Plants that assemble electronics and medical devices handle small parts in cleanrooms, where operators shed particles and tire of repeated picking. Our customers are the system integrators who equip these plants. They need a six-axis robot arm that picks, turns and places parts all day beside open product. It must be easy to wipe down, and no cables may hang outside it.

The arm stands on the customer's steel bedplate and runs from our existing controller cabinet, which supplies motor power from inverters on a 320 V DC link, 24 V and data through pluggable cables. No cable or hose may pass through the bedplate. The tool needs signals and switched air at the wrist, and must keep its grip if power fails.

We have turning, milling, sheet-metal, welding, painting and assembly shops. Outside suppliers cover moulding, forging, casting, extrusion, gears, rubber, electronics, springs and surface treatment.

| Need | Target or limit |
|---|---|
| Volume | 400 a year |
| Reach, first axis to wrist centre | 901 mm |
| Payload | 5 kg at full speed, 10 kg at most |
| Load's centre of mass | 80 mm ahead of the flange, 60 mm off its axis |
| Axis speeds, base to flange | 300, 225, 225, 381, 311, 492 °/s |
| Axis travels, base to flange | 340, 235, 276, 370, 240, 700° |
| Emergency stop | 300 N at the flange |
| Repeatability | ±0.05 mm |
| Mass | 65 kg at most |
| Fixed base with its sockets | within 360 × 250 mm |
| Environment | IP54, 5 to 45 °C, ISO 14644-1 class 5 |
| Tool face | ISO 9409-1-31.5-4-M5 |
| Mounting | four M10 threads on a 174 mm square, bedplate 15 mm thick |
| Air | 7 bar, three double-acting tools |

**Design reasoning**

## What reach and payload ask of each axis

A shoulder 25 mm ahead of the first axis, a 455 mm link and a 420 mm forearm set 35 mm above the elbow give 25 + 455 + √(420² + 35²) = 901 mm. The flange lies 80 mm beyond the wrist centre.

I estimate the moving links, with their drives, at 13.5, 7, 4.5 and 1.5 kg. The table takes the arm stretched level for A2 and A3, and the wrist bent for A4 and A5. "Hold" is 10 kg at the brief's load centre. "Stop" is 300 N at the flange plus the links at 3 g, taken sideways for A1.

| Axis | Hold, N m | Stop, N m | Drive rated / peak, N m | Motor speed needed / limit, rpm |
|---|---|---|---|---|
| A1 | 0 | 630 | 268 / 675 | 4,000 / 4,500 |
| A2 | 207 | 602 | 240 / 720 | 3,750 / 5,000 |
| A3 | 79 | 215 | 96 / 247 | 4,500 / 6,000 |
| A4 | 17 | 26 | 28 / 57 | 5,080 / 6,000 |
| A5 | 17 | 26 | 16 / 37 | 5,183 / 7,000 |
| A6 | 5.9 | 0 | 5.4 / 16 | 6,612 / 7,000 |

Drive torque is the lower of the reducer's limit and motor torque × ratio × 0.75. A1 turns about 12 kg m² with 5 kg at full stretch, so 268 N m reaches 300°/s in about 0.23 s, rotor left out.

A5 and A6 fall just short of holding 10 kg continuously. Their reducers, 62 and 55 mm across, are the largest that fork and nose take. As drawn, they allow only short, slow moves at 10 kg. Before release both need stronger reducers, fit to hold 10 kg and to stop it at 3 g, and a fork and nose that take them, none of which the model has yet. These weigh more, so the torques of A1 to A4 must then be worked out again: with the 300 N at the load's centre, 80 mm further out, a stop already takes 654 of 675 N m on A1, 239 of 247 on A3 and about 52 of 57 on A4.

## Keeping cables and wear inside the skin

| Choice | Taken | Alternative | Why it loses |
|---|---|---|---|
| Gearing | strain wave | planetary | 1 arcminute of play is 0.29 mm at 981 mm |
| Harness at A1 and A4 | through hollow drives | outside loop | rubs and sheds beside open product |
| A5 and A6 motors | in the fork, with belts | A6 motor in the nose | 84 mm motor + 25 mm reducer + 14 mm flange puts the tool face at 123 mm, not 80; A5 then holds about 21 N m |
| Shoulder | yoke with one separate cheek | one-piece yoke | the A2 reducer reaches 12 mm into the left cheek, so the arm must slide in sideways |
| Sockets | box at the rear | under the foot | the bedplate is closed |

A2 and A3 are carried on both sides. The reducer's crossed rollers locate the link on the left. A thin ball bearing on the right slides on a hollow pivot, 110 mm in bore at A2 and 91 mm at A3, through which the harness passes.

The A1 guide tube has a 32 mm bore and the A4 tube 16 mm. Seven lines fill 36% of the A4 tube's area. Slack loops lie under the right-hand covers at A2 and A3, and bars tie the harness beside the joints.

Springless PTFE lips close the seams of A1 to A5. Where they run on a casting, a hardened sleeve takes the wear. It is pressed on 0.1 mm tight because aluminium shrinks more than steel in the cold. A6 relies on its reducer's own seal. The right-hand A5 lip runs on a bare 6061 cap, which needs a hard coat or a sleeve before release.

## Light links from 400 sets a year

The bought reducers and motors weigh 27 kg, which leaves 38 kg for the rest. Iron castings would be 2.7 times as heavy as aluminium ones and use all of that, so the links are aluminium.

At the link arm's waist a stop gives about 350 N m. A box of 107 × 100 mm with 5.5 mm walls has a modulus of 65,500 mm³, so the stress is near 5 MPa, against a yield of about 80 MPa for A356 even as cast. Stiffness and what the foundry can fill set the wall, not strength.

| Pieces | Material | Process and what it asks of the shape |
|---|---|---|
| Base, connector box, column, link arm, elbow housing, fork, swing housing, two cheeks | A356 | sand cast, milled, painted; 1.5° draft, 2 mm stock on machined faces |
| Six joint covers | A356 | gravity die cast for a smooth skin; more draft, bosses hollowed by pins |
| Adapters, caps, pulleys, guide tubes, nose band | 6061-T6 | turned |
| Lids and plates | 5052-H32 | laser cut |
| Trunnion and gear shafts | 42CrMo4 | turned, blackened |
| Nose sleeve, flange, spacer | stainless 303 | turned |
| Tie bars, pulley washers | stainless 304 | laser cut, tumbled |
| A1 stop post | S355 | turned, nickel plated |
| Gaskets and pads | EPDM | cut with a steel-rule die |

Sand casting suits cored hollow links at 400 a year. Milling them from solid would waste most of each block and could not reach the closed rooms inside.

## A wrist that carries two motors back from the tool

Two equal 100 W motors lie across the fork. Each drives a 24-tooth pulley by a 6 mm belt at 1:1, over 81 mm for A5 and 123 mm for A6. The A6 shaft lies on the A5 axis and drives the reducer in the nose through mitre gears. Bending A5 therefore also turns the A6 input, and the controller must correct for it. Slots in the motor plates tension the belts.

Three valves under the fork's top plate serve six work ports. Each valve has two coils and keeps its state without power. Exhaust leaves through a filter.

## Stopping when the controller does not

A lug on the column meets a post on the rear box just beyond ±170°. The post is mild steel, 16 mm thick, so that it bends instead of breaking. It yields fully at 16³/6 × 355 = 242 N m, or about 9 kN at the lug, and is replaced after a crash. The lug's root, about 17 × 15 mm, then bends at about 160 MPa, close to the 165 MPa at which A356-T6 yields, so it must be thickened, and the column ordered as T6, for the post to give first. Rubber pads stop A2, and buffers stop A3 and A5. Whether post, pads and buffers take up the energy at full speed is still to be worked out. A4 and A6 have no hard stop and depend on the controller's limits.

## Supply and holding to the floor

Motor power, data, the zeroing probe, wrist signals and air enter at the rear plate. At peak torque A1 and A2 draw 15 A, all that their inverters give. A board behind it reads the six resolvers. Power and resolver plugs differ in size, so the two cannot be swapped at a motor. An earth wire runs from link to link as far as the fork. Every motor has a spring-applied brake.

A stop tips the base most with the arm upright: 300 N × 1.36 m plus about 630 N m from the links, 1,040 N m in all. Two bolts 174 mm from the opposite pair share it: 1,040 / (2 × 0.174) = 3.0 kN each. An M10 of stainless class 70 yields at 58 mm² × 450 MPa = 26 kN; class and preload have yet to be set. The 40 mm bolts pass a 4 mm washer and the 21 mm foot, and fill the 15 mm bedplate.

## Building and opening it again

1. Build the A1 to A4 drives on the bench, each on its adapter.
2. Lower A1 into the base and screw on the column through its top opening.
3. Slide the link arm into the left cheek, then fit the right cheek. Repeat at the elbow.
4. Screw on the fork through a 45 mm opening, closed by a plug that can be prised out.
5. Fit the swing housing, A5 drive, bevel shafts, nose, motors and belts.
6. Zero the axes, then close the covers on their gaskets.

Belts, and the harness and plugs at the upper joints, are reached by removing covers. The A1 plugs are reached from below, with the robot off its bedplate. Probe cartridges zero A1 to A5, and a mark serves A6.

## Check against the brief

| Target | Verdict |
|---|---|
| Volume, 400 a year | processes chosen for it; not costed |
| Reach 901 mm | met, 901 mm |
| 5 kg at full speed | static torque fits, at most 156 of 240 N m, on A2; torque, mean gear speed, heat and gear life over a working day are to be worked out, then tested |
| 10 kg at most | missed as a continuous load: A5 needs 17 against 16 N m, A6 5.9 against 5.4; short, slow moves only |
| Speeds | met by motor speed on all six axes; A1's reducer then turns at the 4,000 rpm that its grease allows, without margin |
| Travels | met, 340, 235, 276, 370, 240 and 700°; A4 and A6 without hard stops; harness life to be tested |
| 300 N stop | with the force at the flange, met by A2 to A6 on estimated masses, while A1, at 630 of 675 N m, is to be checked on weighed links; with it at the load's centre, missed on A5 and A6 and close on A1, A3 and A4 |
| Repeatability, IP54, temperature, class 5 | to be tested |
| Mass 65 kg | met as drawn: the aim is 52 kg, the pieces add up to about 57, which leaves 8 kg for the stronger wrist |
| Base 360 × 250 mm | met, about 322 × 212 mm |
| Tool face, mounting | met: M5 threads on a 31.5 mm circle; four M10 bolts on a 174 mm square |
| Air | three valves and six ports fitted; flow to be tested |
| Grip without power | kept only while air pressure lasts; a non-return valve must be added at the inlet in case the compressor stops too |
| Easy to wipe | not shown: open screw recesses in the covers and the link cheek can hold dirt and need caps |

Two more weak spots remain. With 10 kg at the full offset, a 3 g stop asks about 52 N m of A5 and 18 N m of A6, both over their peaks, so the controller must be set to hold such moves to 2 g, gravity included, which asks about 35 and 12 N m. The spring-applied brakes can't promise that when power fails, or when the stop button or the guard cuts it, and a gear that skips lets the load swing or drop; this is why the new reducers must be sized for the full stop. The link arm has thick rings fed through thin walls and may hide shrink voids. The fork, swing housing and covers carry a smaller risk. The first castings of all these are X-rayed before the series is poured.

design.py (build123d, millimetres) builds the pieces and their assembly, and ends with product, the parts list, where each made piece names the folder of its shop programs. Its other words: bodies: what moves as one, the first standing still; joins: how the copies of a body hold; joints: a tree, each at 0 in the pose drawn; couples: gears, screws, belts and cables; cables: drawn only; order: each copy with the way it comes from, and how far; show: about six seconds of the product at work; stands: false if it is held, hung or bolted down; mounted: what a wall, door or bench holds; yearly: how many are made in a year; spec: the ratings, loads, sizes and flows of such a product; drives: what moves each axis; tools: tool points with their payload; tolerances: datums, sizes and fits that matter, by piece. Part 1 of 5:

FILE: design.py
"""Each link is built with x forward, y to the left and z up."""
import math
import re
from functools import cache
from typing import NamedTuple

from build123d import *


# ---------------------------------------------------------------- axes
SHOULDER_X, SHOULDER_Z = 25, 400
LINK_LENGTH = 455
ELBOW_OFFSET = 35
FOREARM_LENGTH = 420
FLANGE_X = 80
POSE = {"A1": -68.5, "A2": -119, "A3": 100.5, "A4": 0, "A5": 0, "A6": 0}
RANGE = {"A1": (-170, 170), "A2": (-190, 45), "A3": (-120, 156), "A4": (-185, 185), "A5": (-120, 120), "A6": (-350, 350)}
SPEED = {"A1": 300, "A2": 225, "A3": 225, "A4": 381, "A5": 311, "A6": 492}

# ---------------------------------------------------------------- common sizes
PITCH = {3: 0.5, 4: 0.7, 5: 0.8, 6: 1, 8: 1.25, 10: 1.5}
CLEARANCE = {3: 3.4, 4: 4.5, 5: 5.5, 6: 6.6, 8: 9, 10: 11}
HEAD = {3: 5.5, 4: 7, 5: 8.5, 6: 10, 8: 13, 10: 16}
SUNK_HEAD = {3: 6.72, 4: 8.96, 5: 11.2, 6: 13.44}
CHAMFER = 0.5  # lead-in of seats and spigots
PLAY = 0.04  # off the diameter of a pilot
SLIDE = 0.02  # of a hub on its shaft, or of a bearing's sliding ring
PRESS = 0.04  # on the diameter of a post or tube
SLEEVE_PRESS = 0.1  # of a thin steel sleeve on its aluminium spigot, which shrinks more in the cold
STOCK = 2  # on cast faces that are machined
DRAFT = 0.026  # 1.5 degrees
DIE_STOCK, DIE_DRAFT = 1, 0.04  # of the covers, which are cast in steel dies
WALL = 5.5  # of the links
GASKET, SQUEEZED = 1, 0.8


def tight(d):
    """The interference of a bearing's one tight ring, m5 or N7; the other ring slides."""
    return 0.009 if d < 20 else 0.012 if d < 60 else 0.02


# ---------------------------------------------------------------- planes, named for the way they face
def up(z=0, x=0, y=0):
    return Plane((x, y, z), (1, 0, 0), (0, 0, 1))


def down(z=0, x=0, y=0):
    return Plane((x, y, z), (1, 0, 0), (0, 0, -1))


def left(y=0, x=0, z=0):
    return Plane((x, y, z), (1, 0, 0), (0, 1, 0))


def right(y=0, x=0, z=0):
    return Plane((x, y, z), (1, 0, 0), (0, -1, 0))


def front(x=0, y=0, z=0):
    return Plane((x, y, z), (0, 1, 0), (1, 0, 0))


def back(x=0, y=0, z=0):
    return Plane((x, y, z), (0, 1, 0), (-1, 0, 0))


def polar(r, angle, centre=(0, 0)):
    return centre[0] + r * math.cos(math.radians(angle)), centre[1] + r * math.sin(math.radians(angle))


def spots(plane, points):
    return [Plane(plane.from_local_coords(p), plane.x_dir, plane.z_dir) for p in points]


def bolt_circle(plane, d, count, start=0):
    return spots(plane, [polar(d / 2, start + 360 * k / count) for k in range(count)])


def flipped(plane):
    return Plane(plane.origin, plane.x_dir, -plane.z_dir)


# ---------------------------------------------------------------- plain and sculpted bodies
def block(x0, x1, y0, y1, z0, z1):
    return Solid.make_box(x1 - x0, y1 - y0, z1 - z0, Plane((x0, y0, z0)))


def rounded(corners):
    """A face in the xz plane from corners (x, z); a third figure rounds that corner, or chamfers it if negative."""
    points = []
    for before, p, after in zip([corners[-1], *corners], corners, [*corners[1:], corners[0]]):
        here = Vector(p[0], 0, p[1])
        points += [here + (Vector(q[0], 0, q[1]) - here).normalized() * -p[2] for q in (before, after)] if len(p) == 3 and p[2] < 0 else [here]
    face = Face(Wire.make_polygon(points))
    for x, z, radius in (p for p in corners if len(p) == 3 and p[2] > 0):
        face = face.fillet_2d(radius, [face.vertices().sort_by_distance((x, 0, z))[0]])
    return face


def spun(profile, at=Plane.XY):
    """A body from an (r, z) profile, revolved about a plane's normal."""
    return at.location * Solid.revolve(rounded(profile), 360, Axis.Z)


def cone(at, d, height):
    """A boss with draft, d across at the plane."""
    return Solid.make_cone(d / 2, d / 2 - 1.4 * DRAFT * height, height, at)


def set_in(corners, inset):
    """Anticlockwise corners (x, z), with every side moved inward."""
    moved = []
    for before, p, after in zip([corners[-1], *corners], corners, [*corners[1:], corners[0]]):
        a, b = (Vector(u[1] - v[1], v[0] - u[0]).normalized() for u, v in ((before, p), (p, after)))
        shift = (a + b) * (inset / (1 + a.dot(b)))
        moved.append((p[0] + shift.X, p[1] + shift.Y, *p[2:]))
    return moved


def drafted(corners, *levels):
    """A body across y from anticlockwise, rounded corners (x, z): at each y of levels it is set in by its draft from the first."""
    return Solid.make_loft([Pos(0, y, 0) * rounded(set_in(corners, DRAFT * abs(y - levels[0]))).outer_wire() for y in sorted(levels)], ruled=True)


def oblong(x0, x1, z0, z1, radius=0):
    return [(x0, z0, radius), (x1, z0, radius), (x1, z1, radius), (x0, z1, radius)]


def draft_within(x0, x1, z0, z1):
    """Trims a casting or a core to these bounds on its parting, y = 0, with draft both ways."""
    add(drafted(oblong(x0, x1, z0, z1), 0, -115, 115), mode=Mode.INTERSECT)


def arc(centre, r, start, end):
    """Points on an arc, for an outline."""
    count = round(abs(end - start) / 15)
    return [polar(r, start + (end - start) * k / count, centre) for k in range(count + 1)]


def between(rows, at):
    """The values of a table at a place in its first column."""
    at = min(max(at, rows[0][0]), rows[-1][0])
    a, b = next((a, b) for a, b in zip(rows, rows[1:]) if at <= b[0])
    return [u + (v - u) * (at - a[0]) / (b[0] - a[0]) for u, v in zip(a[1:], b[1:])]


def contour(outline, y, inset=0):
    """A smooth loop of six curves through an anticlockwise outline (x, z), set in by inset. y and inset are sizes, or functions of x and z."""
    curve = Edge.make_spline([Vector(x, 0, z) for x, z in outline], periodic=True)
    run, points = round(curve.length / 84), []
    count = 6 * run
    for k in range(count):
        p, t = curve @ (k / count), curve % (k / count)
        across, inward = (v(p.X, p.Z) if callable(v) else v for v in (y, inset))
        points.append(Vector(p.X - t.Z * inward, across, p.Z + t.X * inward))
    way = lambda k: (points[(k + 1) % count] - points[k - 1]) * 2 / 3 - (points[(k + 2) % count] - points[k - 2]) / 12
    return [Edge.make_spline([*points, points[0]][k:k + run + 1], [way(k), way((k + run) % count)], parameters=list(range(run + 1)), scale=False) for k in range(0, count, run)]


def slab(outline, *levels):
    """A body across y with drafted and bevelled flanks: the outline at each (y, inset)."""
    loops = [contour(outline, y, inset) for y, inset in levels]
    flanks = [Face.make_surface_from_curves(a, b) for low, high in zip(loops, loops[1:]) for a, b in zip(low, high)]
    return Solid(Shell([Face(Wire(loops[0])), *flanks, Face(Wire(loops[-1]))])).fix()


def crown(rows, half, wall=0, floor=None):
    """A body whose sides bulge: rows of (z, x of the crest, y of the crest, radius), half wide each way in x. With floor, only its left side down to that y."""
    sections = []
    for z, x, y, radius in rows:
        reach = min(half, 0.92 * (radius - wall))
        sag = radius - wall - math.sqrt((radius - wall) ** 2 - reach ** 2)
        near = [Vector(x - reach, y - wall - sag, z), Vector(x, y - wall, z), Vector(x + reach, y - wall - sag, z)]
        far = [Vector(p.X, -p.Y if floor is None else floor, z) for p in near[::-1]]
        other = Edge.make_three_point_arc(*far) if floor is None else Edge.make_line(far[0], far[2])
        sections.append(Wire([Edge.make_three_point_arc(*near), Edge.make_line(near[2], far[0]), other, Edge.make_line(far[2], near[0])]))
    return Solid.make_loft(sections)


def quarters(x, half, low, high, full):
    """A section across x as four curves: half wide each way, from z = low to high. full is 0.552 for an ellipse and 1 for a rounded square."""
    mid, edges = (low + high) / 2, []
    for side, z in ((1, high), (-1, high), (-1, low), (1, low)):
        lean = DRAFT * min((full - 0.552) * 3, 0.8) * half * full
        poles = [(x, 0, z), (x, side * half * full, z - math.copysign(lean, z - mid)), (x, side * half, mid + (z - mid) * full), (x, side * half, mid)]
        edges.append(Edge.make_bezier(*(poles[::-1] if side * (z - mid) > 0 else poles)))
    return edges


def tube(rows, wall=0):
    """A body along x through rows of (x, half width, low, high, fullness)."""
    return Solid.make_loft([Wire(quarters(x, half - wall, low + wall, high - wall, full)) for x, half, low, high, full in rows])


# ---------------------------------------------------------------- holes, seats and screws
class Holes(NamedTuple):
    """Like holes, each under a plane that faces out of the metal. recess: a counterbore above that plane, room high; sink: a countersink in it."""
    name: str
    places: list
    d: float
    depth: float
    kind: str = "drilled"
    through: bool = True
    recess: float = 0
    sink: float = 0
    pitch: float = 0
    room: float = 16

    def within(self, plane):
        """The same holes as seen from a piece that is built on this plane."""
        return self._replace(places=[Plane(plane.location.inverse() * p.location) for p in self.places])


class Seat(NamedTuple):
    """A round bore from its floor up to height, with a lead-in at mouth."""
    name: str
    floor: Plane
    d: float
    height: float
    mouth: float = 0
    fit: bool = False


class Screws(NamedTuple):
    """Like screws in one link, each with its head on a plane."""
    name: str
    link: str
    standard: str
    m: int
    length: int
    places: list

    def clearance(self, grip, under=0, recess=0):
        sink = SUNK_HEAD[self.m] if self.standard == "ISO10642" else 0
        return Holes(self.name, [p.offset(-under) for p in self.places], CLEARANCE[self.m], grip, recess=recess, sink=sink)

    def thread(self, grip, wall=0):
        """Tapped holes that begin grip under the heads: blind, or through a wall."""
        return Holes(self.name, [p.offset(-grip) for p in self.places], self.m, wall or self.length - grip + 1.7 * PITCH[self.m], "tapped", bool(wall))


def zero_mark(place, depth):
    """A dimple beside a joint's seam, which lines up with its fellow near the axis's zero, where the probe takes over"""
    return Holes("zero mark", [place], 2, depth, through=False)


SCREWS = {}


def screws(name, link, size, places):
    standard, m, length = re.fullmatch(r"(\w+) M(\d+)x(\d+)", size).groups()
    SCREWS[name] = Screws(name, link, standard, int(m), int(length), places)
    return SCREWS[name]


def drill(table):
    for holes in table:
        r, depth = holes.d / 2, holes.depth
        profile = [(0, -depth), (r, -depth), (r, 0.1), (0, 0.1)]
        if holes.kind in ("tapped", "reamed") and not holes.through:  # the drill goes deeper than the tap or the reamer
            pitch = holes.pitch or PITCH.get(holes.d)
            core, more = (r - pitch / 2, 1.7 * pitch) if holes.kind == "tapped" else (r - 0.1, 1)
            profile[:1] = [(0, -depth - more), (core, -depth - more), (core, -depth)]
        if holes.kind == "drilled" and not holes.through:  # the drill's point
            profile[0] = (0, -depth - 0.6 * r)
        if holes.recess:
            profile[-2:] = [(r, 0), (holes.recess / 2, 0), (holes.recess / 2, holes.room), (0, holes.room)]
        if holes.sink:
            profile[-2:-1] = [(r, r - holes.sink / 2), (holes.sink / 2 + 0.1, 0.1)]
        add([spun(profile, place) for place in holes.places], mode=Mode.SUBTRACT)


def bore(seats):
    for seat in seats:
        r = seat.d / 2
        lead = [(r, seat.mouth - CHAMFER), (r + CHAMFER + 0.3, seat.mouth + 0.3), (r, seat.mouth + 0.3)] if seat.mouth else []
        add(spun([(0, 0), (r, 0), *lead, (r, seat.height), (0, seat.height)], seat.floor), mode=Mode.SUBTRACT)


def cast(outside, core=None):
    """Begins a piece with its casting."""
    add(outside)
    if core:
        add(core, mode=Mode.SUBTRACT)


def turned(profile, holes=()):
    """A piece from the lathe, with its drilled holes."""
    with BuildPart() as piece:
        with BuildSketch(Plane.XZ):
            add(Plane.XZ.to_local_coords(rounded(profile)))
        revolve(axis=Axis.Z)
        drill(holes)
    return piece.part


def gasket(cover, plane):
    """Rubber sheet in the shape of a cover's joint face, which lies on the plane and looks along its normal. It is drawn as thick as cut, about the gap from z = 0 up."""
    face = max((f for f in cover.faces().filter_by(plane) if abs(plane.to_local_coords(f.center()).Z) < 0.01), key=lambda f: f.area)
    with BuildPart() as sheet:
        extrude(Pos(0, 0, (SQUEEZED - GASKET) / 2) * flipped(plane).to_local_coords(face), GASKET, dir=(0, 0, 1))
    return sheet.part


# ---------------------------------------------------------------- outer shapes
SEAM_Z, RING_R, DRUM_R = 220, 106, 102.5
FOOT_HALF, FOOT_TOP, FOOT_CORNER = 104, 21, 15
RELIEF_HALF, RELIEF_Z = 61, 5
REAR_X, REAR_Z = -140, (14, 212)
REAR_HALF, REAR_CORNER = 68, 26
HOOD = [(0, 212), (-13, 203), (-26, 186), (-39, 174), (-52, 168)]  # behind the rear face: x, top
HOOD_HALF = 53
SHOULDER = (SHOULDER_X, SHOULDER_Z)
HUB_R, HUB_Y = 88, 50
LEDGE_Z, CHEEK_IN, CHEEK_OUT = 247, 52, 70
CHEEK_OUTLINE = [*arc(SHOULDER, HUB_R, -15, 165), (-68, 390), (-75, 350), (-79, 310), (-81, 270), (-81, 235), (-66, 205), (-35, 195), (0, 195), (50, 195), (100, 203),
                 (120, 227), (106, 250), (88, 268), (76, 286), (72, 307), (80, 331), (96, 354)]
SHOULDER_CROWN = [(240, 0, 106, 106), (275, 0, 105.5, 112), (310, 5, 104, 145), (345, 14, 102.5, 210), (380, 22, 101.5, 280), (415, 25, 100.5, 320), (450, 25, 99, 330), (485, 25, 96.5, 330), (520, 25, 93, 330)]
SHOULDER_BEVEL = [(290, 9), (400, 22)]  # z, how far the cover's flank leans in
SADDLE_Z, SADDLE_X, SADDLE_SLOPE, SADDLE_BEND = 296, 30, 28, 90  # level behind this x, and falling in front of it
SADDLE_COVE, RIM_ROUND = 10, 4
LUG = [(92, 235.5, 2), (131, 235.5, 1.2), (131, 239, 1.5), (92, 257.5, 2)]
LUG_PLAN = [(88, 10), (105, 10), (107.5, 8.5, 5), (134, 6)]  # x, half width
LINK_OUTLINE = [*arc((0, 0), HUB_R, 180, 380), (72, 61), (57, 105), (43, 155), (35, 205), (34, 250), (39, 305), (49, 355), (62, 402), *arc((0, LINK_LENGTH), 74, -12, 180),
                (-73, 410), (-70, 355), (-67, 305), (-65, 255), (-66, 205), (-70, 155), (-77, 100), (-84, 42)]
LINK_CROWN = [(-100, 0, 50, 4000), (-50, 0, 50, 4000), (0, 0, 50, 4000), (50, -3, 50, 3000), (100, -9, 50, 1200), (150, -13, 51.5, 420), (200, -15, 57, 230), (250, -15, 65, 190), (300, -13, 73, 200),
              (350, -9, 77, 280), (400, -4, 77.5, 450), (450, 0, 77.5, 550), (500, 0, 77, 550), (550, 0, 76, 550)]
LINK_BEVEL = [(-90, 3, 1.5), (30, 3, 1.5), (160, 8, 4.5), (340, 10, 5), (420, 10, 6), (540, 10, 6)]  # z, height, width
EYE = (-2, LINK_LENGTH)
TEARDROP = [*arc(EYE, 67, -10, 185), (-66, 410), (-59, 376), (-44, 349), (-17, 336), (11, 347), (33, 374), (52, 410)]
DOME_CENTRE, DOME_Y = (-6, 440), 106  # of the elbow cover
DOME_CURVE = [(1, 0), (0.98, 0.75), (0.8, 1), (0, 1)]  # poles of its section, as shares of its width and its height
ELBOW_SEAT_Y = 80
BARREL_R, BARREL_Y = 72, 48
GAP_Y, GAP_Z = 56, 353  # the fork of the link arm
NECK_X, NECK_R = 102, 52.5
HUMP = [(-58, 20, 0, 34, 0.6), (-50, 33, -6, 55, 0.62), (-37, 41, -12, 71, 0.65), (-20, 44, -18, 83, 0.68), (0, 45.5, -24, 89.5, 0.68), (20, 46, -30, 92, 0.67), (40, 46, -36, 92, 0.65),
        (56, 46.5, -37, 91, 0.62), (72, 48.5, -26, 89.5, 0.59), (87, 51.5, -19, 88, 0.56), (102, 52.5, -17.5, 87.5, 0.552), (114, 52.5, -17.5, 87.5, 0.552)]
FORK = [(98, 52.5, -52.5, 52.5, 0.552), (125, 53.5, -52.8, 53, 0.59), (152, 56.5, -53, 53.5, 0.67), (179, 59.5, -53, 54, 0.74), (206, 62, -53, 54, 0.79), (233, 63.5, -52.5, 53.5, 0.82), (260, 64.2, -52, 52.5, 0.83),
        (287, 64.5, -51, 51.5, 0.85), (314, 64.5, -49.5, 50, 0.87), (341, 64.5, -48, 48, 0.9), (368, 64.5, -46, 46, 0.93), (394, 64.5, -44, 44, 0.96), (FOREARM_LENGTH, 64.5, -42.5, 42.5, 0.98)]
WRIST_COVER_X, WRIST_SEAT_Y = 266, 46
SLOT, SLOT_Y = [(342, -66), (366, -28), (366, 28), (342, 66)], 32
SWING_R, SWING_Y, SWING_X = 40, 30.5, 38
NOSE_D, BAND_X = 60, 52.5


def rear_section(x, low, high, half, radius):
    """The rear box across x, with draft each way from y = 0."""
    lean = DRAFT * half
    face = Face(Wire.make_polygon([(x, 0, low), (x, half, low + lean), (x, half, high - lean), (x, 0, high), (x, -half, high - lean), (x, -half, low + lean)]))
    return face.fillet_2d(radius, [v for v in face.vertices() if abs(v.Y) > 1])


def rear_box(x0, x1, wall=0):
    return Solid.extrude(rear_section(x0, REAR_Z[0] + wall, REAR_Z[1] - wall, REAR_HALF - wall, REAR_CORNER - wall), (x1 - x0, 0, 0))


def ring_limit():
    """The column's ring, which also bounds the feet of its cheeks."""
    return spun([(0, 180), (RING_R, 180), (RING_R, 318), (170, 360), (170, 520), (0, 520)])


def above(z, y, side, draft=DRAFT):
    """All above a level that rises outward from y with draft."""
    return Solid.extrude(Face(Wire.make_polygon([(-200, y - 60 * side, z - 60 * draft), (-200, y + 60 * side, z + 60 * draft), (-200, y + 60 * side, 600), (-200, y - 60 * side, 600)])), (400, 0, 0))


def link_side(x, z):
    """How far the link arm's side lies from its middle plane."""
    crest, y, radius = between(LINK_CROWN, z)
    return y - (x - crest) ** 2 / (2 * radius)


@cache
def link_skin(wall=0):
    """The link arm's beam: crowned sides, and a bevel between these and its drafted flanks."""
    low = lambda x, z: link_side(x, z) - between(LINK_BEVEL, z)[0] - 0.6 * wall
    high = lambda x, z: link_side(x, z) + between(LINK_BEVEL, z)[0] - 0.6 * wall
    flank = lambda x, z: 0.035 * low(x, z) + wall
    top = lambda x, z: flank(x, z) + 2 * between(LINK_BEVEL, z)[1]
    half = [(low, flank), (high, top), (lambda x, z: 100, top)]
    other = [(lambda x, z, y=y: -y(x, z), inset) for y, inset in half[::-1]]
    return slab(LINK_OUTLINE, *other, (0, wall), *half) & crown(LINK_CROWN, 95, wall)


@cache
def elbow_skin(wall=0):
    r, y = BARREL_R - wall, BARREL_Y - wall
    return spun([(0, -y), (r - DRAFT * y, -y, 2), (r, 0), (r - DRAFT * y, y, 2), (0, y)], Plane((0, 0, 0), (0, 0, -1), (0, 1, 0))) + tube(HUMP, wall)


@cache
def fork_skin(wall=0):
    x, half, low, high, full = FORK[-1]
    edges = quarters(x, half - wall, low + wall, high - wall, full)[:2]
    end = Face(Wire([*edges, Edge.make_line(edges[1] @ 1, edges[0] @ 0)]))
    return tube(FORK, wall) + Solid.revolve(end, 180, Axis((x, 0, 0), (0, 1, 0)))


class Reducer(NamedTuple):
    """A strain wave set in a housing with a sealed crossed roller bearing, bought with these flanges. The output face lies on z = 0, the motor below."""
    size: int
    ratio: int
    rated: float  # N m
    peak: int
    d: float
    length: float
    step: float  # the housing's face lies so far behind the output's
    output: float
    bolts: tuple  # circle, count, thread
    output_bolts: tuple
    bore: float
    cord: float  # of its O-ring
    grams: int
    nose: tuple = ()  # diameter and length of the housing's front, where that is stepped

    @property
    def cup(self):
        return self.output / 2 - 1

    @property
    def race(self):
        return -0.3 * self.length

    @property
    def floor(self):
        return -0.42 * self.length

    @property
    def track(self):
        return self.nose[0] if self.nose else self.d

    @property
    def oring(self):
        return self.output + 2 * self.cord + (2 if self.cord > 1 else 0)


class Motor(NamedTuple):
    """An enclosed servomotor with brake and resolver, bought with this flange and shaft. Its face lies on z = 0, the shaft above."""
    watts: int
    torque: float  # N m
    amps: float
    rpm: int  # at most
    frame: float  # across flats; 0 if round
    d: float
    lengths: tuple  # stator, brake, resolver
    tail: float
    pilot: float
    bolts: tuple
    shaft: tuple  # diameter, key width, diameter of the collar
    bore: float
    grams: int
    sockets: tuple = ()  # plug, radius and angle on the back of the brake, for power and resolver; without them it has flying leads


class Plug(NamedTuple):
    """A polarised two-row plug with an angled hood, a cable clamp and a latch."""
    title: str
    hood: tuple  # length, width, height
    nose: tuple


class Drive(NamedTuple):
    reducer: Reducer
    motor: Motor
    link: str  # carries the reducer's housing
    at: Plane
    driven: str  # carries its output
    output_at: Plane
    adapter: float = 0  # thickness

    @property
    def adapter_at(self):
        return self.at.offset(-self.reducer.length - self.adapter)


A1_Z, A2_Y, A3_Y, A4_X, A5_Y, A6_X = 223, 64, 68, 167, 15.5, 66  # output faces
# No plug goes into another's socket.
PLUGS = {"Motor plug": Plug("servo power plug, 2 x 4 poles at 4.2 mm, 600 V 15 A", (20, 12, 14), (17.5, 9, 8)),
         "Small motor plug": Plug("servo power plug, 2 x 4 poles at 3 mm, 600 V 5 A", (13, 8, 11), (12, 6.5, 7)),
         "Resolver plug": Plug("screened signal plug, 2 x 4 poles at 2 mm, 50 V", (10.5, 6.5, 9), (8.5, 4.5, 5))}
WRIST_MOTOR = Motor(100, 0.32, 1.1, 7000, 40, 52, (46, 24, 14), 24, 22, (33, 4, 3), (8, 2, 10.4), 0, 620, (("Small motor plug", 17, 135), ("Resolver plug", 17, 225)))
# At full speed the size 40 gears turn at 4000 and 3750 rpm, within the 4000 that their grease allows, and the A1 motor makes 181 V of the 226 V that the link gives.
DRIVES = {
    "A1": Drive(Reducer(40, 80, 268, 675, 160, 50, 4, 104, (145, 12, 6), (58, 12, 8), 35, 2, 5900),
                Motor(1400, 4.5, 6, 4500, 0, 124, (62, 22, 16), 92, 70, (88, 4, 6), (48, 6, 55), 38, 4900, (("Motor plug", 53.5, 135), ("Resolver plug", 53.5, 225))),
                "base", up(A1_Z), "column", up(A1_Z), 10),
    "A2": Drive(Reducer(40, 100, 345, 738, 150, 50, 4, 102, (138, 12, 5), (74, 12, 8), 0, 2, 4700, (126, 10)),
                Motor(1000, 3.2, 5, 5000, 80, 98, (60, 22, 16), 34, 54, (70, 4, 5), (16, 5, 22), 0, 3300, (("Motor plug", 37, 135), ("Resolver plug", 25, 135))),
                "link arm", left(A2_Y), "column", left(A2_Y, *SHOULDER), 8),
    "A3": Drive(Reducer(32, 120, 96, 247, 112, 42, 3, 72, (99, 10, 5), (46, 12, 6), 0, 2, 2400),
                Motor(400, 1.3, 2.7, 6000, 60, 76, (56, 26, 14), 34, 46, (60, 4, 4), (14, 5, 20), 0, 1800, (("Motor plug", 27, 45), ("Resolver plug", 25, 135))),
                "elbow", left(A3_Y), "link arm", left(A3_Y, 0, LINK_LENGTH), 8),
    "A4": Drive(Reducer(20, 80, 28, 57, 86, 32, 3, 56, (78, 8, 3), (36, 8, 4), 18, 1.5, 950),
                Motor(160, 0.52, 1.6, 6000, 0, 65, (36, 18, 14), 48, 38, (48, 4, 3), (27, 3, 30), 21, 1000),
                "elbow", front(A4_X, 0, ELBOW_OFFSET), "forearm", front(A4_X), 7),
    "A5": Drive(Reducer(17, 100, 16, 37, 62, 26.5, 4, 45, (56, 10, 3), (33, 8, 4), 0, 1, 460), WRIST_MOTOR, "forearm", right(A5_Y, FOREARM_LENGTH), "swing", right(A5_Y)),
    "A6": Drive(Reducer(14, 80, 5.4, 16, 55, 25, 5, 38, (49, 6, 3), (13.5, 6, 3), 0, 1, 350), WRIST_MOTOR, "swing", front(A6_X), "flange", front(A6_X)),
}
A1, A2, A3, A4, A5, A6 = DRIVES.values()
DIRECT = ("A1", "A2", "A3", "A4")  # the motor's shaft carries the wave generator
PILOT = 1.5  # of an adapter in its reducer, and of a motor in its adapter
BOND = 0.04  # play of a bonded seat
GEARING = 0.75  # efficiency
CAM_DEPTH = 3.4  # from a reducer's rear face to its wave generator, which the shaft's collar sets
HUB_LENGTHS = {"A1": 16, "A2": 18, "A3": 14, "A4": 10}
LOCK_NUTS = {"A1": (45, 1.5, 58, 6), "A2": (14, 1, 24, 5), "A3": (12, 1, 22, 4), "A4": (26, 1, 34, 4)}  # thread, pitch, outside, height
# Lips on the fast shafts keep the grease in: one in each adapter, and one round the bore of each hollow output. Bore, outside, width.
GREASE_SEALS = {**{f"{axis} shaft": (DRIVES[axis].motor.shaft[2], *size) for axis, size in zip(DIRECT, ((63, 5), (30, 4), (28, 4), (37, 4)))}, "A1 inner": (42, 50, 4), "A4 inner": (24, 30, 4)}
SEAL_SINK = 0.5
PIN_SIZE, SMALL_PIN, DRIVE_PIN = (6, 14), (3, 8), (4, 16)
PIN_DEPTH, PIN_SLOT = PIN_SIZE[1] / 2 + 0.5, 1  # of a dowel's hole; by how much a slot is longer than its dowel
# A dowel clocks each link on its output: radius, angle, size, and how deep it is pressed into the link
OUTPUT_PINS = {"A1": (43, 0, PIN_SIZE, 7), "A2": (44.5, 0, PIN_SIZE, 7), "A3": (30.5, 0, PIN_SIZE, 6), "A4": (23.5, 0, SMALL_PIN, 4), "A5": (19, 0, SMALL_PIN, 2.5), "A6": (12, -22.5, SMALL_PIN, 2.5)}


def housing_screws(axis, size, sunk):
    drive = DRIVES[axis]
    return screws(f"{axis} reducer screw", drive.link, size, bolt_circle(drive.at.offset(-drive.reducer.step - sunk), *drive.reducer.bolts[:2], 180 / drive.reducer.bolts[1]))


def output_screws(axis, size, grip):
    drive = DRIVES[axis]
    return screws(f"{axis} output screw", drive.driven, size, bolt_circle(drive.output_at.offset(grip), *drive.reducer.output_bolts[:2], 180 / drive.reducer.output_bolts[1]))


SUNK = {"A1": 6.5, "A2": 15.5, "A3": 5.5, "A4": 3.5, "A6": 0}  # how deep the heads lie in the reducer's housing
for axis, size in {"A1": "M6x60", "A2": "M5x50", "A3": "M5x50", "A4": "M3x40", "A6": "M3x28"}.items():
    housing_screws(axis, f"ISO4762 {size}", SUNK[axis])
OUTPUT_GRIP = {"A1": 12, "A2": 12, "A3": 11, "A4": 8, "A5": 5.5, "A6": 5}
for axis, size in {"A1": "ISO4762 M8x25", "A2": "ISO4762 M8x25", "A3": "ISO4762 M6x20", "A4": "ISO4762 M4x16", "A5": "ISO10642 M4x12", "A6": "ISO4762 M3x12"}.items():
    output_screws(axis, size, OUTPUT_GRIP[axis])
for axis, size in {"A1": "M6x20", "A2": "M5x16", "A3": "M4x16", "A4": "M3x14"}.items():
    screws(f"{axis} motor screw", DRIVES[axis].link, f"ISO10642 {size}", bolt_circle(DRIVES[axis].adapter_at.offset(DRIVES[axis].adapter + PILOT), *DRIVES[axis].motor.bolts[:2], 45))
for axis, (m, length) in {"A1": (4, 50), "A2": (4, 35), "A3": (4, 40), "A4": (3, 30)}.items():  # two screws hold reducer and adapter together until the drive is in its seat
    screws(f"{axis} unit screw", DRIVES[axis].link, f"ISO4762 M{m}x{length}", bolt_circle(DRIVES[axis].adapter_at.offset(length + 0.5), DRIVES[axis].reducer.bolts[0], 2))


def housing_grip(axis, behind):
    """From the heads of a reducer's screws to the casting, with a flange so thick behind the reducer."""
    return DRIVES[axis].reducer.length - DRIVES[axis].reducer.step - SUNK[axis] + behind


def output_threads(axis):
    return SCREWS[f"{axis} output screw"].thread(OUTPUT_GRIP[axis]).within(DRIVES[axis].output_at)


def motor_threads(motor):
    return Holes("mounting", bolt_circle(up(), *motor.bolts[:2], 45), motor.bolts[2], 2.2 * motor.bolts[2], "tapped")


def output_pin(axis):
    """On the output's face, looking out of the link."""
    return flipped(spots(DRIVES[axis].output_at, [polar(*OUTPUT_PINS[axis][:2])])[0])


def output_pin_seat(axis):
    (d, _), depth = OUTPUT_PINS[axis][2:]
    return Holes(f"{axis} output pin", [output_pin(axis)], d, depth + 0.5, "reamed", False)


def drive_pin(axis):
    """A dowel through the adapter clocks the reducer on one side and the casting on the other. This is its end in the casting."""
    drive = DRIVES[axis]
    circle, count, _ = drive.reducer.bolts
    return bolt_circle(drive.adapter_at.offset((drive.adapter - DRIVE_PIN[1]) / 2), circle, 1, 720 / count)[0]


def drive_pin_seat(axis):
    """The hole is 0.1 over size, so that the pilot alone centres the drive; the axis is zeroed after the screws are tight."""
    depth = (DRIVE_PIN[1] - DRIVES[axis].adapter) / 2
    return Holes(f"{axis} drive pin", [drive_pin(axis).offset(depth)], DRIVE_PIN[0] + 0.1, depth + 0.5, through=False)


def plug_places(motor):
    """Each plug's name and its socket, whose x lies along the hood."""
    rear = down(-sum(motor.lengths[:2]))
    return [(name, Plane(rear.from_local_coords(polar(r, angle)), rear.from_local_coords(polar(1, angle + 90)) - rear.origin, rear.z_dir)) for name, r, angle in motor.sockets]


def dowel_slot(top, d, depth):
    """A reducer takes its dowels in short radial slots: they clock it, and its pilots alone centre it."""
    with BuildSketch(Plane(top, (top.X, top.Y, 0), (0, 0, 1)), mode=Mode.PRIVATE) as opening:
        SlotCenterToCenter(PIN_SLOT, d + SLIDE)
    extrude(opening.sketch, -depth, mode=Mode.SUBTRACT)


def make_reducer_housing(axis):
    """Circular spline and outer ring of the crossed roller bearing; the fine teeth are not drawn."""
    unit = DRIVES[axis].reducer
    r, race, end, groove = unit.output / 2 + 0.3, unit.race, -unit.length, unit.oring / 2 - 0.15 * unit.cord
    nose = [(unit.d / 2, -unit.step - unit.nose[1], -0.4), (unit.track / 2, -unit.step - unit.nose[1])] if unit.nose else []
    with BuildPart() as housing:
        add(spun([(r, -unit.step), (r, race + 2), (r + 2, race), (r, race - 2), (r, 0.6 * end), (unit.cup + 0.1, 0.6 * end), (unit.cup + 0.1, end + 3), (unit.cup + 1.5, end + 3), (unit.cup + 1.5, end),
                  (groove, end), (groove, end + 0.78 * unit.cord), (groove + 1.35 * unit.cord, end + 0.78 * unit.cord), (groove + 1.35 * unit.cord, end), (unit.d / 2, end, -0.4), *nose, (unit.track / 2, -unit.step, -0.8)]))
        if axis in SUNK:
            fixing = SCREWS[f"{axis} reducer screw"]
            drill([fixing.clearance(unit.length, recess=(HEAD[fixing.m] + 0.7) * bool(SUNK[axis])).within(DRIVES[axis].at)])
        else:
            drill([A5_REDUCER_THREADS])
        if axis in DIRECT:
            fixing, dowel = SCREWS[f"{axis} unit screw"], DRIVES[axis].at.to_local_coords(drive_pin(axis).offset(DRIVE_PIN[1] + 1).origin)
            drill([fixing.clearance(unit.length, recess=HEAD[fixing.m] + 0.7).within(DRIVES[axis].at)])
            dowel_slot(dowel, DRIVE_PIN[0], DRIVE_PIN[1])
    return housing.part


def make_reducer_output(axis):
    """Inner ring of the crossed roller bearing, and the flexspline's cup."""
    unit, (_, _, (pin, length), depth) = DRIVES[axis].reducer, OUTPUT_PINS[axis]
    r, race, end, floor = unit.output / 2, unit.race, 3.2 - unit.length, unit.floor
    with BuildPart() as output:
        add(spun([(unit.bore / 2, 0), (unit.bore / 2, floor), (unit.cup - 0.8, floor), (unit.cup - 0.8, end), (unit.cup, end), (unit.cup, floor + 1), (r, floor + 1), (r, race - 1.9), (r + 1.9, race), (r, race + 1.9), (r, 0, -0.4)]))
        drill([output_threads(axis)._replace(through=True)])
        dowel_slot(Vector(polar(*OUTPUT_PINS[axis][:2])), pin, length - depth + 1)
        if unit.bore:
            bore([inner_seal_seat(axis)])
        if axis == "A5":
            bore([Seat("seat of the input's inner bearing", down(floor + SMALL_WIDTH), 2 * SEAT_R, SMALL_WIDTH + 1, SMALL_WIDTH), Seat("relief", down(floor + SMALL_WIDTH + 0.5), 2 * SHOULDER_R, 1)])
    return output.part


def inner_seal_seat(axis):
    _, d, width = GREASE_SEALS[f"{axis} inner"]
    return Seat("seat of the inner seal", down(DRIVES[axis].reducer.floor + width + SEAL_SINK), d, width + 1, width + SEAL_SINK)


def make_wave_generator(axis):
    """The oval cam with its thin ball bearing, on a keyed hub."""
    drive = DRIVES[axis]
    (d, key, collar), unit = drive.motor.shaft, drive.reducer
    end, hub, seat = CAM_DEPTH - unit.length, d / 2 + 0.6 * key + 2.5, (d + (SLIDE if axis in DIRECT else BOND)) / 2
    top = end + HUB_LENGTHS[axis] if axis in DIRECT else -0.45 * unit.length
    with BuildPart() as plug:
        add(spun([(seat, end, -0.3), (unit.cup - 0.9, end), (unit.cup - 0.9, end + 0.2 * unit.length), (hub, end + 0.2 * unit.length), (hub, top), (seat, top)]))
        if axis == "A5":  # this one is sold on its own input shaft, with a journal on each side of the cam
            shoulder, outer, tip = A5_Y - PULLEY_Y, A5_Y - CAP_Y - CAP_BEARING, unit.floor + SMALL_WIDTH
            add(spun([(0, tip), (0, shoulder - SHAFT_END), (4, shoulder - SHAFT_END, -0.3), (4, outer - SMALL_WIDTH), (JOURNAL_R, outer - SMALL_WIDTH), (JOURNAL_R, outer),
                      (collar / 2, outer), (collar / 2, unit.floor), (JOURNAL_R, unit.floor), (JOURNAL_R, tip, -0.3)]))
            key_seat(KEY_SEATS["A5"])
            drill([Holes("end screw", [down(shoulder - SHAFT_END)], 3, END_THREAD, "tapped")])
        else:
            add(block(0, d / 2 + 0.5 * key, -key / 2, key / 2, end, top), mode=Mode.SUBTRACT)
    return plug.part


def nut_seat(axis):
    """From a motor's face to the top of the hub."""
    return DRIVES[axis].adapter + CAM_DEPTH + HUB_LENGTHS[axis]


def make_lock_nut(axis):
    thread, _, d, height = LOCK_NUTS[axis]
    with BuildPart() as nut:
        add(spun([(thread / 2, 0), (d / 2, 0), (d / 2, height, -0.5), (thread / 2, height)]))
        with BuildSketch():
            with PolarLocations(d / 2, 4):
                Rectangle(3, 4)
        extrude(amount=height, mode=Mode.SUBTRACT)
    return nut.part


def motor_frame(motor, top, length):
    with BuildSketch(up(top), mode=Mode.PRIVATE) as frame:
        Circle(motor.d / 2)
        if motor.frame:
            Rectangle(motor.frame, motor.frame, mode=Mode.INTERSECT)
    extrude(frame.sketch, -length)


def rotor_sizes(motor):
    """Radius of the shaft inside the motor, of the magnets, and of the brake's disc."""
    shaft = motor.shaft[2] / 2
    return shaft, max(0.27 * (motor.frame or motor.d), shaft + 5), 0.38 * (motor.frame or motor.d)


def make_motor_stator(motor):
    shaft, magnets, _ = rotor_sizes(motor)
    length, shield = motor.lengths[0], 2.2 * motor.bolts[2] + 2
    with BuildPart() as stator:
        motor_frame(motor, 0, length)
        add(spun([(0, 0), (motor.pilot / 2, 0), (motor.pilot / 2, PILOT, -0.3), (0, PILOT)]))
        add(spun([(0, 5), (shaft + 0.05, 5), (shaft + 0.05, -shield), (magnets + 0.5, -shield), (magnets + 0.5, 5 - length), (shaft + 0.05, 5 - length), (shaft + 0.05, -length), (0, -length)]), mode=Mode.SUBTRACT)
        drill([motor_threads(motor)])
    return stator.part


def make_motor_brake(motor):
    shaft, _, disc = rotor_sizes(motor)
    top, length = -motor.lengths[0], motor.lengths[1]
    with BuildPart() as brake:
        motor_frame(motor, top, length)
        add(spun([(0, top), (disc + 1, top), (disc + 1, top - 5), (shaft + 0.5, top - 5), (shaft + 0.5, top - length), (0, top - length)]), mode=Mode.SUBTRACT)
        for name, place in plug_places(motor):
            add(place.location * plug_nose(name), mode=Mode.SUBTRACT)
    return brake.part


def tail_wall(motor):
    """A hollow motor's tail carries the bush of its guide tube."""
    return TUBE_BUSH_SEAT if motor.bore else 2


def make_motor_resolver(axis):
    motor = DRIVES[axis].motor
    shaft, r, top = rotor_sizes(motor)[0], motor.tail / 2, -sum(motor.lengths[:2])
    end, hole = top - motor.lengths[2], TUBE_BUSHES[axis][0] / 2 if motor.bore else 0
    return turned([(shaft + 3.5, top), (shaft + 3.5, end + tail_wall(motor)), (hole, end + tail_wall(motor)), (hole, end, -0.3) if hole else (0, end), (r, end, -1), (r, top)])


def make_motor_rotor(axis):
    """Shaft with its collar, key and thread, magnets, brake disc and the resolver's rotor. A hollow one ends in the track of the inner seal."""
    drive = DRIVES[axis]
    motor = drive.motor
    (shaft, magnets, disc), (d, key, _) = rotor_sizes(motor), motor.shaft
    front_end, stator, brake, end = -2.2 * motor.bolts[2] - 3, -motor.lengths[0], -sum(motor.lengths[:2]), tail_wall(motor) + 1 - sum(motor.lengths)
    if axis in DIRECT:
        (thread, _, _, nut), shoulder, seat = LOCK_NUTS[axis], drive.adapter + CAM_DEPTH, nut_seat(axis) - 0.5
        tip = [(thread / 2, seat), (thread / 2, seat + nut + 1, -0.3)]
    else:
        shoulder, seat, tip = PULLEY_Y - MOTOR_Y, PULLEY_Y - MOTOR_Y + SHAFT_END, []
    if motor.bore:
        track, _, width = GREASE_SEALS[f"{axis} inner"]
        tip += [(track / 2, tip[-1][1]), (track / 2, drive.adapter + drive.reducer.length + drive.reducer.floor + width, -CHAMFER)]
    with BuildPart() as rotor:
        add(spun([(motor.bore / 2, tip[-1][1] if tip else seat), (motor.bore / 2, end), (shaft + 3, end), (shaft + 3, brake - 2), (shaft, brake - 2), (shaft, stator - 4.7), (disc, stator - 4.7), (disc, stator - 0.3),
                  (shaft, stator - 0.3), (shaft, stator + 6), (magnets, stator + 6), (magnets, front_end), (shaft, front_end), (shaft, shoulder, -0.4), (d / 2, shoulder), (d / 2, seat, -0.3), *tip]))
        add(block(d / 2 - 1, d / 2 + 0.4 * key, -key / 2, key / 2, shoulder + 1.4, seat - 1))
        if motor is WRIST_MOTOR:
            drill([Holes("end screw", [up(seat)], 3, END_THREAD, "tapped")])
    return rotor.part


def plug_nose(name):
    """One corner is cut off, so that it goes in one way only."""
    length, width, depth = PLUGS[name].nose
    x, y = length / 2, width / 2
    return Solid.extrude(Face(Wire.make_polygon([(-x, -y), (x, -y), (x, y - 1.5), (x - 1.5, y), (-x, y)])), (0, 0, -depth))


def make_plug(name):
    """The socket's face lies on z = 0."""
    with BuildPart() as plug:
        with BuildSketch():
            RectangleRounded(*PLUGS[name].hood[:2], 1.5)
        extrude(amount=PLUGS[name].hood[2])
        chamfer(plug.edges().group_by(Axis.Z)[-1], 1)
        add(plug_nose(name))
    return plug.part


# The A4 motor lies deep in the neck. Its flying leads end in a socket on the front of the A3 motor, where a hand reaches it under the right elbow cover.
LEAD_SOCKET, LEAD_PLUGS = (28, 8, 16), {"Small motor plug": -6.5, "Resolver plug": 7.5}
LEAD_SOCKET_AT = Plane(((A3.motor.frame + LEAD_SOCKET[1]) / 2, A3.adapter_at.origin.Y - sum(A3.motor.lengths[:2]), 0), (0, 0, 1), (0, -1, 0))


def make_lead_socket():
    with BuildPart() as socket:
        with BuildSketch():
            RectangleRounded(*LEAD_SOCKET[:2], 1)
        extrude(amount=-LEAD_SOCKET[2])
        add([Pos(x, 0) * plug_nose(name) for name, x in LEAD_PLUGS.items()], mode=Mode.SUBTRACT)
    return socket.part


A4_RING = (66.5, 71, 3)  # the A4 adapter's pilot in the neck: inside, outside, length


def shaft_seal_floor(axis):
    return DRIVES[axis].adapter + PILOT - SEAL_SINK - GREASE_SEALS[f"{axis} shaft"][2]


def adapter_profile(axis):
    drive, (collar, seal, _), floor = DRIVES[axis], GREASE_SEALS[f"{axis} shaft"], shaft_seal_floor(axis)
    r, thick, pilot = drive.reducer.d / 2 - PLAY / 2, drive.adapter, drive.reducer.cup + 1.5 - PLAY / 2
    seat, hole = drive.motor.pilot / 2 + PLAY / 2, collar / 2 + 1
    inner, outer = A4_RING[0] / 2, A4_RING[1] / 2 - PLAY / 2
    ring = [(inner, 0), (inner, -A4_RING[2]), (outer, -A4_RING[2], -CHAMFER), (outer, 0)] if axis == "A4" else []
    return [(seal / 2, thick + PILOT, -CHAMFER), (seal / 2, floor), (hole, floor), (hole, PILOT + 1), (seat, PILOT + 1), (seat, 0, -CHAMFER), *ring, (r, 0, -CHAMFER), (r, thick), (pilot, thick), (pilot, thick + PILOT, -CHAMFER)]


def adapter_holes(axis):
    drive, unit_screws = DRIVES[axis], SCREWS[f"{axis} unit screw"]
    table = [SCREWS[f"{axis} reducer screw"].clearance(drive.adapter, housing_grip(axis, 0)), SCREWS[f"{axis} motor screw"].clearance(drive.adapter + PILOT),
             unit_screws.thread(unit_screws.length + 0.5 - drive.adapter, drive.adapter), Holes("dowel", [drive_pin(axis).offset((DRIVE_PIN[1] + drive.adapter) / 2)], DRIVE_PIN[0], drive.adapter, "reamed")]
    return [holes.within(drive.adapter_at) for holes in table]


def make_adapter(axis):
    return turned(adapter_profile(axis), adapter_holes(axis))


TUBES = {"A1": (36, 32), "A4": (19, 16)}  # outside and bore: 1 mm clear of the spinning shaft
TUBE_BUSHES, TUBE_BUSH_SEAT, TUBE_BUSH_PLAY = {"A1": (39, 47, 2), "A4": (20, 26, 1)}, 4, 0.08  # outside, flange and its thickness


def motor_tail(axis):
    return DRIVES[axis].adapter_at.offset(-sum(DRIVES[axis].motor.lengths))


def tube_profile(axis):
    """A guide tube lines the spinning bore. It is pressed into the output up to its shoulder, and its other end turns in a bush in the motor's tail."""
    drive, (outer, inner) = DRIVES[axis], (d / 2 for d in TUBES[axis])
    tail, shoulder = drive.at.to_local_coords(motor_tail(axis).origin).Z, inner_seal_seat(axis).floor.origin.Z
    end, free, journal, seat = tail - TUBE_BUSHES[axis][2] - 1, tail + TUBE_BUSH_SEAT + 2, (drive.reducer.bore - TUBE_BUSH_PLAY) / 2, (drive.reducer.bore + PRESS) / 2
    return [(inner, end, -0.4), (journal, end, -0.3), (journal, free), (outer, free), (outer, shoulder), (seat, shoulder), (seat, 0, -0.3), (inner, 0, -0.4)]


def make_guide_tube(axis):
    return turned(tube_profile(axis))


def make_tube_bush(axis):
    (d, flange, thick), r = TUBE_BUSHES[axis], DRIVES[axis].reducer.bore / 2
    return turned([(r, -thick), (flange / 2, -thick), (flange / 2, 0), (d / 2, 0), (d / 2, TUBE_BUSH_SEAT, -0.3), (r, TUBE_BUSH_SEAT, -0.3)])


def output_seats(axis):
    """The recess that centres a link on a reducer's output, and the way on from its guide tube."""
    drive = DRIVES[axis]
    seats = [Seat("pilot on the output", flipped(drive.output_at), drive.reducer.output + PLAY, 6, 2 if axis in TUBES else 2.5, True)]
    if axis in TUBES:
        seats += [Seat("cable way", flipped(drive.output_at.offset(OUTPUT_GRIP[axis] + 3)), TUBES[axis][1] + 2, 16)]
    return seats


# ---------------------------------------------------------------- seals and bearings: bore, outside, width
SEALS = {"A1": (186, 198, 6), "A2": (126, 138, 5), "A3 left": (112, 124, 5), "A3 right": (106, 118, 5), "A4": (88, 98, 6), "A5": (62, 70, 4)}
BEARINGS = {"A2": (120, 136, 8), "A3": (100, 116, 8), "A5": (30, 42, 7)}
SMALL_BEARING = (8, 16, 5)  # 688, with a seal on each side, and with C3 play for its tight journal
JOURNAL_R, SEAT_R = (SMALL_BEARING[0] + tight(SMALL_BEARING[0])) / 2, (SMALL_BEARING[1] + SLIDE / 2) / 2
SHOULDER_R, SMALL_WIDTH = SMALL_BEARING[1] / 2 - 1.3, SMALL_BEARING[2]
WEAR_SLEEVES, WEAR_WALL = {"A1": 8, "A2": 7, "A3 right": 7, "A4": 8}, 0.5  # width; on a casting the lip runs on a hardened, ground sleeve


def make_seal(bore_d, d, width):
    """A springless lip in a rubber-coated case, drawn as it is sold: tight in its seat and on its shaft. Its back lies on z = 0."""
    r, outer, wall = bore_d / 2 - 0.2, d / 2 + 0.15, min(1.5, (d - bore_d) / 6)
    return turned([(r + 1.5, 0), (outer, 0, -0.4), (outer, width), (outer - wall, width), (outer - wall, 1.5), (r + 1.8, 1.5), (r + 0.6, width - 1), (r, width - 1), (r, width - 1.6)])


def sleeve_seat(seal):
    """The diameter of a spigot under its wear sleeve."""
    return SEALS[seal][0] - 2 * WEAR_WALL + SLEEVE_PRESS


def make_wear_sleeve(seal):
    """It stands on the spigot's shoulder, and its taper leads the lip on."""
    r, width = SEALS[seal][0] / 2, WEAR_SLEEVES[seal]
    return turned([(r - WEAR_WALL, 0), (r, 0), (r, width - 1.5), (r - 0.3, width), (r - WEAR_WALL, width)])


def make_outer_ring(size):
    """With the row of balls."""
    bore_d, d, width = size
    pitch, ball = (bore_d + d) / 4, (d - bore_d) / 8
    with BuildPart() as ring:
        add(spun([(pitch + 0.6 * ball, 0), (d / 2, 0, -0.3), (d / 2, width, -0.3), (pitch + 0.6 * ball, width)]))
        with Locations((0, 0, width / 2)):
            Torus(pitch, ball)
    return ring.part


def make_inner_ring(size):
    bore_d, d, width = size
    pitch, ball = (bore_d + d) / 4, (d - bore_d) / 8
    with BuildPart() as ring:
        add(spun([(bore_d / 2, 0, -0.3), (pitch - 0.6 * ball, 0), (pitch - 0.6 * ball, width), (bore_d / 2, width, -0.3)]))
        with Locations((0, 0, width / 2)):
            Torus(pitch, ball + 0.03, mode=Mode.SUBTRACT)
    return ring.part


def make_small_ring(outer):
    bore_d, d, width = SMALL_BEARING
    return turned([(5.5, 0), (d / 2, 0, -0.3), (d / 2, width, -0.3), (5.5, width)] if outer else [(bore_d / 2, 0), (5.3, 0), (5.3, width), (bore_d / 2, width)])


def make_oring(axis):
    unit = DRIVES[axis].reducer
    with BuildPart() as ring:
        Torus((unit.oring + unit.cord) / 2, unit.cord / 2)
    return ring.part


def spigot_profile(axis, seal):
    """A right cheek's hollow pivot, from its inner face inward: the wear sleeve sits on the first step, the bearing on the second.
    The reducer's bearing locates the link, so this one slides on its step, whose play takes up the cheek's offset and out-of-round."""
    bearing, width, running = BEARINGS[axis][0] - PLAY, BEARINGS[axis][2], sleeve_seat(seal) / 2
    return [(running, 0), (running, PIVOT_STEP - 1, -CHAMFER), (bearing / 2, PIVOT_STEP - 1), (bearing / 2, PIVOT_STEP + width + 0.5, -CHAMFER)]


PIVOT_STEP = 9
PIVOT_BORE = {"A2": 110, "A3": 91}


GAUGE_D, GAUGE_CAP, PLUNGER_D, NOTCH_D = 12, 3, 3, 4  # a zeroing cartridge, M8
PLUNGERS = {"A1": (6, 8.3), "A2": (9, 16.5), "A3": (9, 25.5), "A4": (5.5, 6.8), "A5": (9, 13.8)}  # from its seat to the end of its thread, and to its tip, drawn back; it goes 5 further


def gauge_holes(axis, place):
    """A cartridge's thread, and in a thick cheek the way of its plunger."""
    thread, plunger = PLUNGERS[axis]
    tapped_hole = Holes("zeroing cartridge", [place], 8, plunger, "tapped", recess=GAUGE_D + 2, room=6)
    if plunger < thread + 6:
        return [tapped_hole]
    return [tapped_hole._replace(depth=thread + 2, through=False), Holes("its plunger", [place], CLEARANCE[PLUNGER_D], plunger + 0.5 + STOCK)]


def notch(place):
    """The plunger drops into it with the link arm upright, the forearm level and the other axes at 0."""
    return Holes("zeroing notch", [place], 2, 2.5, through=False, sink=NOTCH_D)

# The boring head ends at 100 mm, so wider seats are finished by a light pass of the end mill
def hub_seats(axis, seal, half):
    """In a hub of this half width: the reducer's bore from the left, the seal's and the bearing's seats from the right."""
    drive, (_, d, width) = DRIVES[axis], BEARINGS[axis]
    floor, mouth = half + 2 - PIVOT_STEP - width, half - 1.5
    return [Seat("seat of the drive", drive.adapter_at, drive.reducer.d + PLAY, 50, mouth - drive.adapter_at.origin.Y, True),
            Seat("seat of the seal", right(SEALS[seal][2] + 1 - half), SEALS[seal][1], 12), Seat("seat of the bearing", right(-floor), d - tight(d), 16, half - SEALS[seal][2] - 1 - floor, True),
            Seat("mouth of the hub", left(mouth), drive.reducer.d + 3, 6)]


def cheek_seats(axis, seal, inner):
    """In a left cheek whose inner face lies at y = inner: room for the reducer, its seal and the pilot on its output."""
    drive = DRIVES[axis]
    face = lambda y: right(y, drive.output_at.origin.X, drive.output_at.origin.Z)
    return [Seat("seat of the seal", face(inner + SEALS[seal][2] + 0.5), SEALS[seal][1], 9, SEALS[seal][2] + 0.5),
            Seat("room for the reducer", face(drive.output_at.origin.Y - 2), drive.reducer.track + 3, 20), output_seats(axis)[0]._replace(mouth=2)]


# ---------------------------------------------------------------- base
BOLT_SQUARE = 174  # on a circle of 246
BOLT_WASHER = (10.5, 20, 2)
FLOOR_WASHER = (10.5, 25, 4)
FLOOR_BOLTS = screws("Floor bolt", "base", "ISO4762 M10x40", spots(up(FOOT_TOP + FLOOR_WASHER[2]), [(x * BOLT_SQUARE / 2, y * BOLT_SQUARE / 2) for x in (1, -1) for y in (1, -1)]))
# The robot stands on the user's steel bedplate, which is anchored to the floor and left out. Each floor bolt's thread goes right through it
BEDPLATE = FLOOR_BOLTS.length - FOOT_TOP - FLOOR_WASHER[2]
BOLT_FLAT = (110, 50)  # from this radius outward, so wide
BOTTOM_D, BOTTOM_Z, BOTTOM_THICK, BOTTOM_RIM = 181, 10, 2, 20
BOTTOM_OPENING = 160
BOTTOM_SCREWS = screws("Bottom screw", "base", "ISO7380 M4x10", bolt_circle(down(BOTTOM_Z - SQUEEZED - BOTTOM_THICK), 171, 8, 22.5))
BOX_FLANGE = 8
BOX_X = REAR_X - SQUEEZED
BOX_SCREWS = screws("Box screw", "base", "ISO4762 M5x16", [back(BOX_X - BOX_FLANGE + 0.5, y, z) for y in (-60.5, 60.5) for z in (44, 90, 136, 182)])
# The A1 stop is a ductile post that is pressed into the rear box and ends below the link arm's reach.
POST_X, POST_Z, POST_HEIGHT, POST_SHANK = -121, 211, 32, 24
POST_D, BUFFER_D = 16, 22
A1_GAUGE = left(101.5, 0, 205)
LOCK_WASHER, LUG_THICK = (4.3, 8, 0.5), 0.8  # the washer's teeth bite into the metal under an earth lug
EARTH_STUDS = {}


def earth_stud(link, place):
    """A screw, a lug and a toothed washer earth a link"""
    EARTH_STUDS[link] = place
    return screws(f"{link.capitalize()} earth screw", link, "ISO4762 M4x10", [place.offset(LOCK_WASHER[2] + LUG_THICK)])


def earth_thread(link, wall=0):
    return SCREWS[f"{link.capitalize()} earth screw"].thread(LOCK_WASHER[2] + LUG_THICK, wall)


A1_WEB = 14
earth_stud("base", down(A1.adapter_at.origin.Z - A1_WEB, -73))
TIE_BAR, TIE_SPAN, TIE_LOOP = (76, 10, 2), 66, (33, 9.8, 3.6)  # holds the harness before a joint
TIE_POST = (4, 7, 20)  # thread, across flats, length
TIE_FEET = bolt_circle(up(BOTTOM_Z - SQUEEZED, -48).rotated((0, 0, 90)), TIE_SPAN, 2)
BASE_TIE = up(BOTTOM_Z - SQUEEZED + TIE_POST[2], -48).rotated((0, 0, 90))
screws("Tie post screw", "base", "ISO7380 M4x8", [flipped(p.offset(-BOTTOM_THICK)) for p in TIE_FEET])
screws("Base tie screw", "base", "ISO7380 M4x8", bolt_circle(BASE_TIE.offset(TIE_BAR[2]), TIE_SPAN, 2))
BASE_SEATS = [Seat("seat of the seal", up(SEAM_Z - SEALS["A1"][2] - 0.5), SEALS["A1"][1], 12, SEALS["A1"][2] + 0.5),
              Seat("face of the web", A1.adapter_at.offset(2), A1.reducer.d + 4, 6), Seat("seat of the drive", A1.adapter_at, A1.reducer.d + PLAY, 12, 2, True),
              Seat("face round the stop post", up(POST_Z, POST_X), BUFFER_D + 3, 4), Seat("seat of the stop post", up(POST_Z - POST_SHANK, POST_X), BUFFER_D, POST_SHANK + 1, POST_SHANK, True),
              Seat("recess of the bottom plate", down(BOTTOM_Z), BOTTOM_D + 2, 16)]
BASE_HOLES = [SCREWS["A1 reducer screw"].thread(housing_grip("A1", A1.adapter), A1_WEB), BOTTOM_SCREWS.thread(SQUEEZED + BOTTOM_THICK, BOTTOM_RIM - BOTTOM_Z), BOX_SCREWS.thread(BOX_FLANGE - 0.5 + SQUEEZED),
              FLOOR_BOLTS.clearance(FOOT_TOP, FLOOR_WASHER[2]), Holes("locating pins", [down(0, x, 70) for x in (-90, 90)], 8, 10, "reamed", False),
              drive_pin_seat("A1"), earth_thread("base", A1_WEB), *gauge_holes("A1", A1_GAUGE), zero_mark(left(RING_R, 0, SEAM_Z - 3), 1)]


@cache
def base_casting():
    """The drum flares into a square foot; the box at its rear takes the connectors."""
    seat, inside = A1.adapter_at.origin.Z, DRUM_R - 7
    neck, mouth = DRUM_R - 11, SEALS["A1"][1] / 2 - STOCK  # the wall thins from the web to the ring, so that the web feeds it
    with BuildPart() as outside:
        add(spun([(0, -8), (118, -8), (118, FOOT_TOP - 2), (107, FOOT_TOP + 3, 6), (DRUM_R - 1, 62), (0, 62)]))
        add(drafted(oblong(-120, 120, -12, FOOT_TOP + 4.2), 0, -110, 110))
        with BuildSketch(up(-8)) as foot:
            corner = FOOT_HALF * (1 - 0.7 * DRAFT)
            Polygon((FOOT_HALF + 1, 0), (corner + 1, FOOT_HALF), (-corner - 1, FOOT_HALF), (-FOOT_HALF - 1, 0), (-corner - 1, -FOOT_HALF), (corner + 1, -FOOT_HALF), align=None)
            fillet([v for v in foot.vertices() if abs(v.Y) > 1], FOOT_CORNER)
        extrude(amount=80, mode=Mode.INTERSECT)
        add(spun([(0, 2), (DRUM_R, 2), (DRUM_R, 188, 150), (RING_R, 212, 20), (RING_R, SEAM_Z + 9), (0, SEAM_Z + 9)]))
        add(rear_box(REAR_X - 9, -60))
        draft_within(REAR_X - 3.5, 120, -4.5, SEAM_Z + 4.5)
    with BuildPart() as core:
        add(spun([(0, -40), (BOTTOM_OPENING / 2, -40), (BOTTOM_OPENING / 2, BOTTOM_RIM), (inside, BOTTOM_RIM, 5), (inside, seat - A1_WEB, 8), (A1.motor.d / 2 + 3, seat - A1_WEB),
                  (A1.motor.d / 2 + 3, seat + 3), (neck, seat + 3, 4), (neck, seat + 20), (mouth, SEAM_Z - 12), (mouth, SEAM_Z + 40), (0, SEAM_Z + 40)]))
        add(rear_box(REAR_X + 14, -50, 6.5) - spun([(0, seat - A1_WEB - 6), (DRUM_R, seat - A1_WEB - 6), (DRUM_R, 230), (0, 230)]) - block(-200, 0, -80, 80, POST_Z - POST_SHANK - 4, 230))
        add(rear_box(REAR_X - 40, REAR_X + 15, 14) & drafted(oblong(-200, 0, 0, POST_Z - POST_SHANK - 5), 0, -80, 80))
        draft_within(REAR_X - 32, 120, -34, SEAM_Z + 34)
    return outside.part, core.part


def make_base():
    with BuildPart() as base:
        cast(*base_casting())
        split(bisect_by=down(SEAM_Z))
        split(bisect_by=up(0))
        split(bisect_by=front(REAR_X))
        with BuildSketch():  # it stands on four pads
            Rectangle(300, 2 * RELIEF_HALF)
            Rectangle(2 * RELIEF_HALF, 300)
        extrude(amount=RELIEF_Z, mode=Mode.SUBTRACT)
        with BuildSketch(up(FOOT_TOP)):  # flats under the bolts
            with PolarLocations(BOLT_FLAT[0] + BOLT_FLAT[1], 4, 45):
                SlotOverall(2 * BOLT_FLAT[1], BOLT_FLAT[1])
        extrude(amount=10, mode=Mode.SUBTRACT)
        bore(BASE_SEATS)
        drill(BASE_HOLES)
    return base.part


def disc_plate(d, thick, places, opening=0):
    """With holes for M4."""
    with BuildPart() as plate:
        with BuildSketch():
            Circle(d / 2)
            if opening:
                Circle(opening / 2, mode=Mode.SUBTRACT)
            with Locations(*[(p.origin.X, p.origin.Y) for p in places]):
                Circle(CLEARANCE[4] / 2, mode=Mode.SUBTRACT)
        extrude(amount=thick)
    return plate.part


def make_bottom_plate():
    return disc_plate(BOTTOM_D, BOTTOM_THICK, BOTTOM_SCREWS.places + TIE_FEET)


def make_bottom_gasket():
    return disc_plate(BOTTOM_D, GASKET, BOTTOM_SCREWS.places, BOTTOM_OPENING + 2)
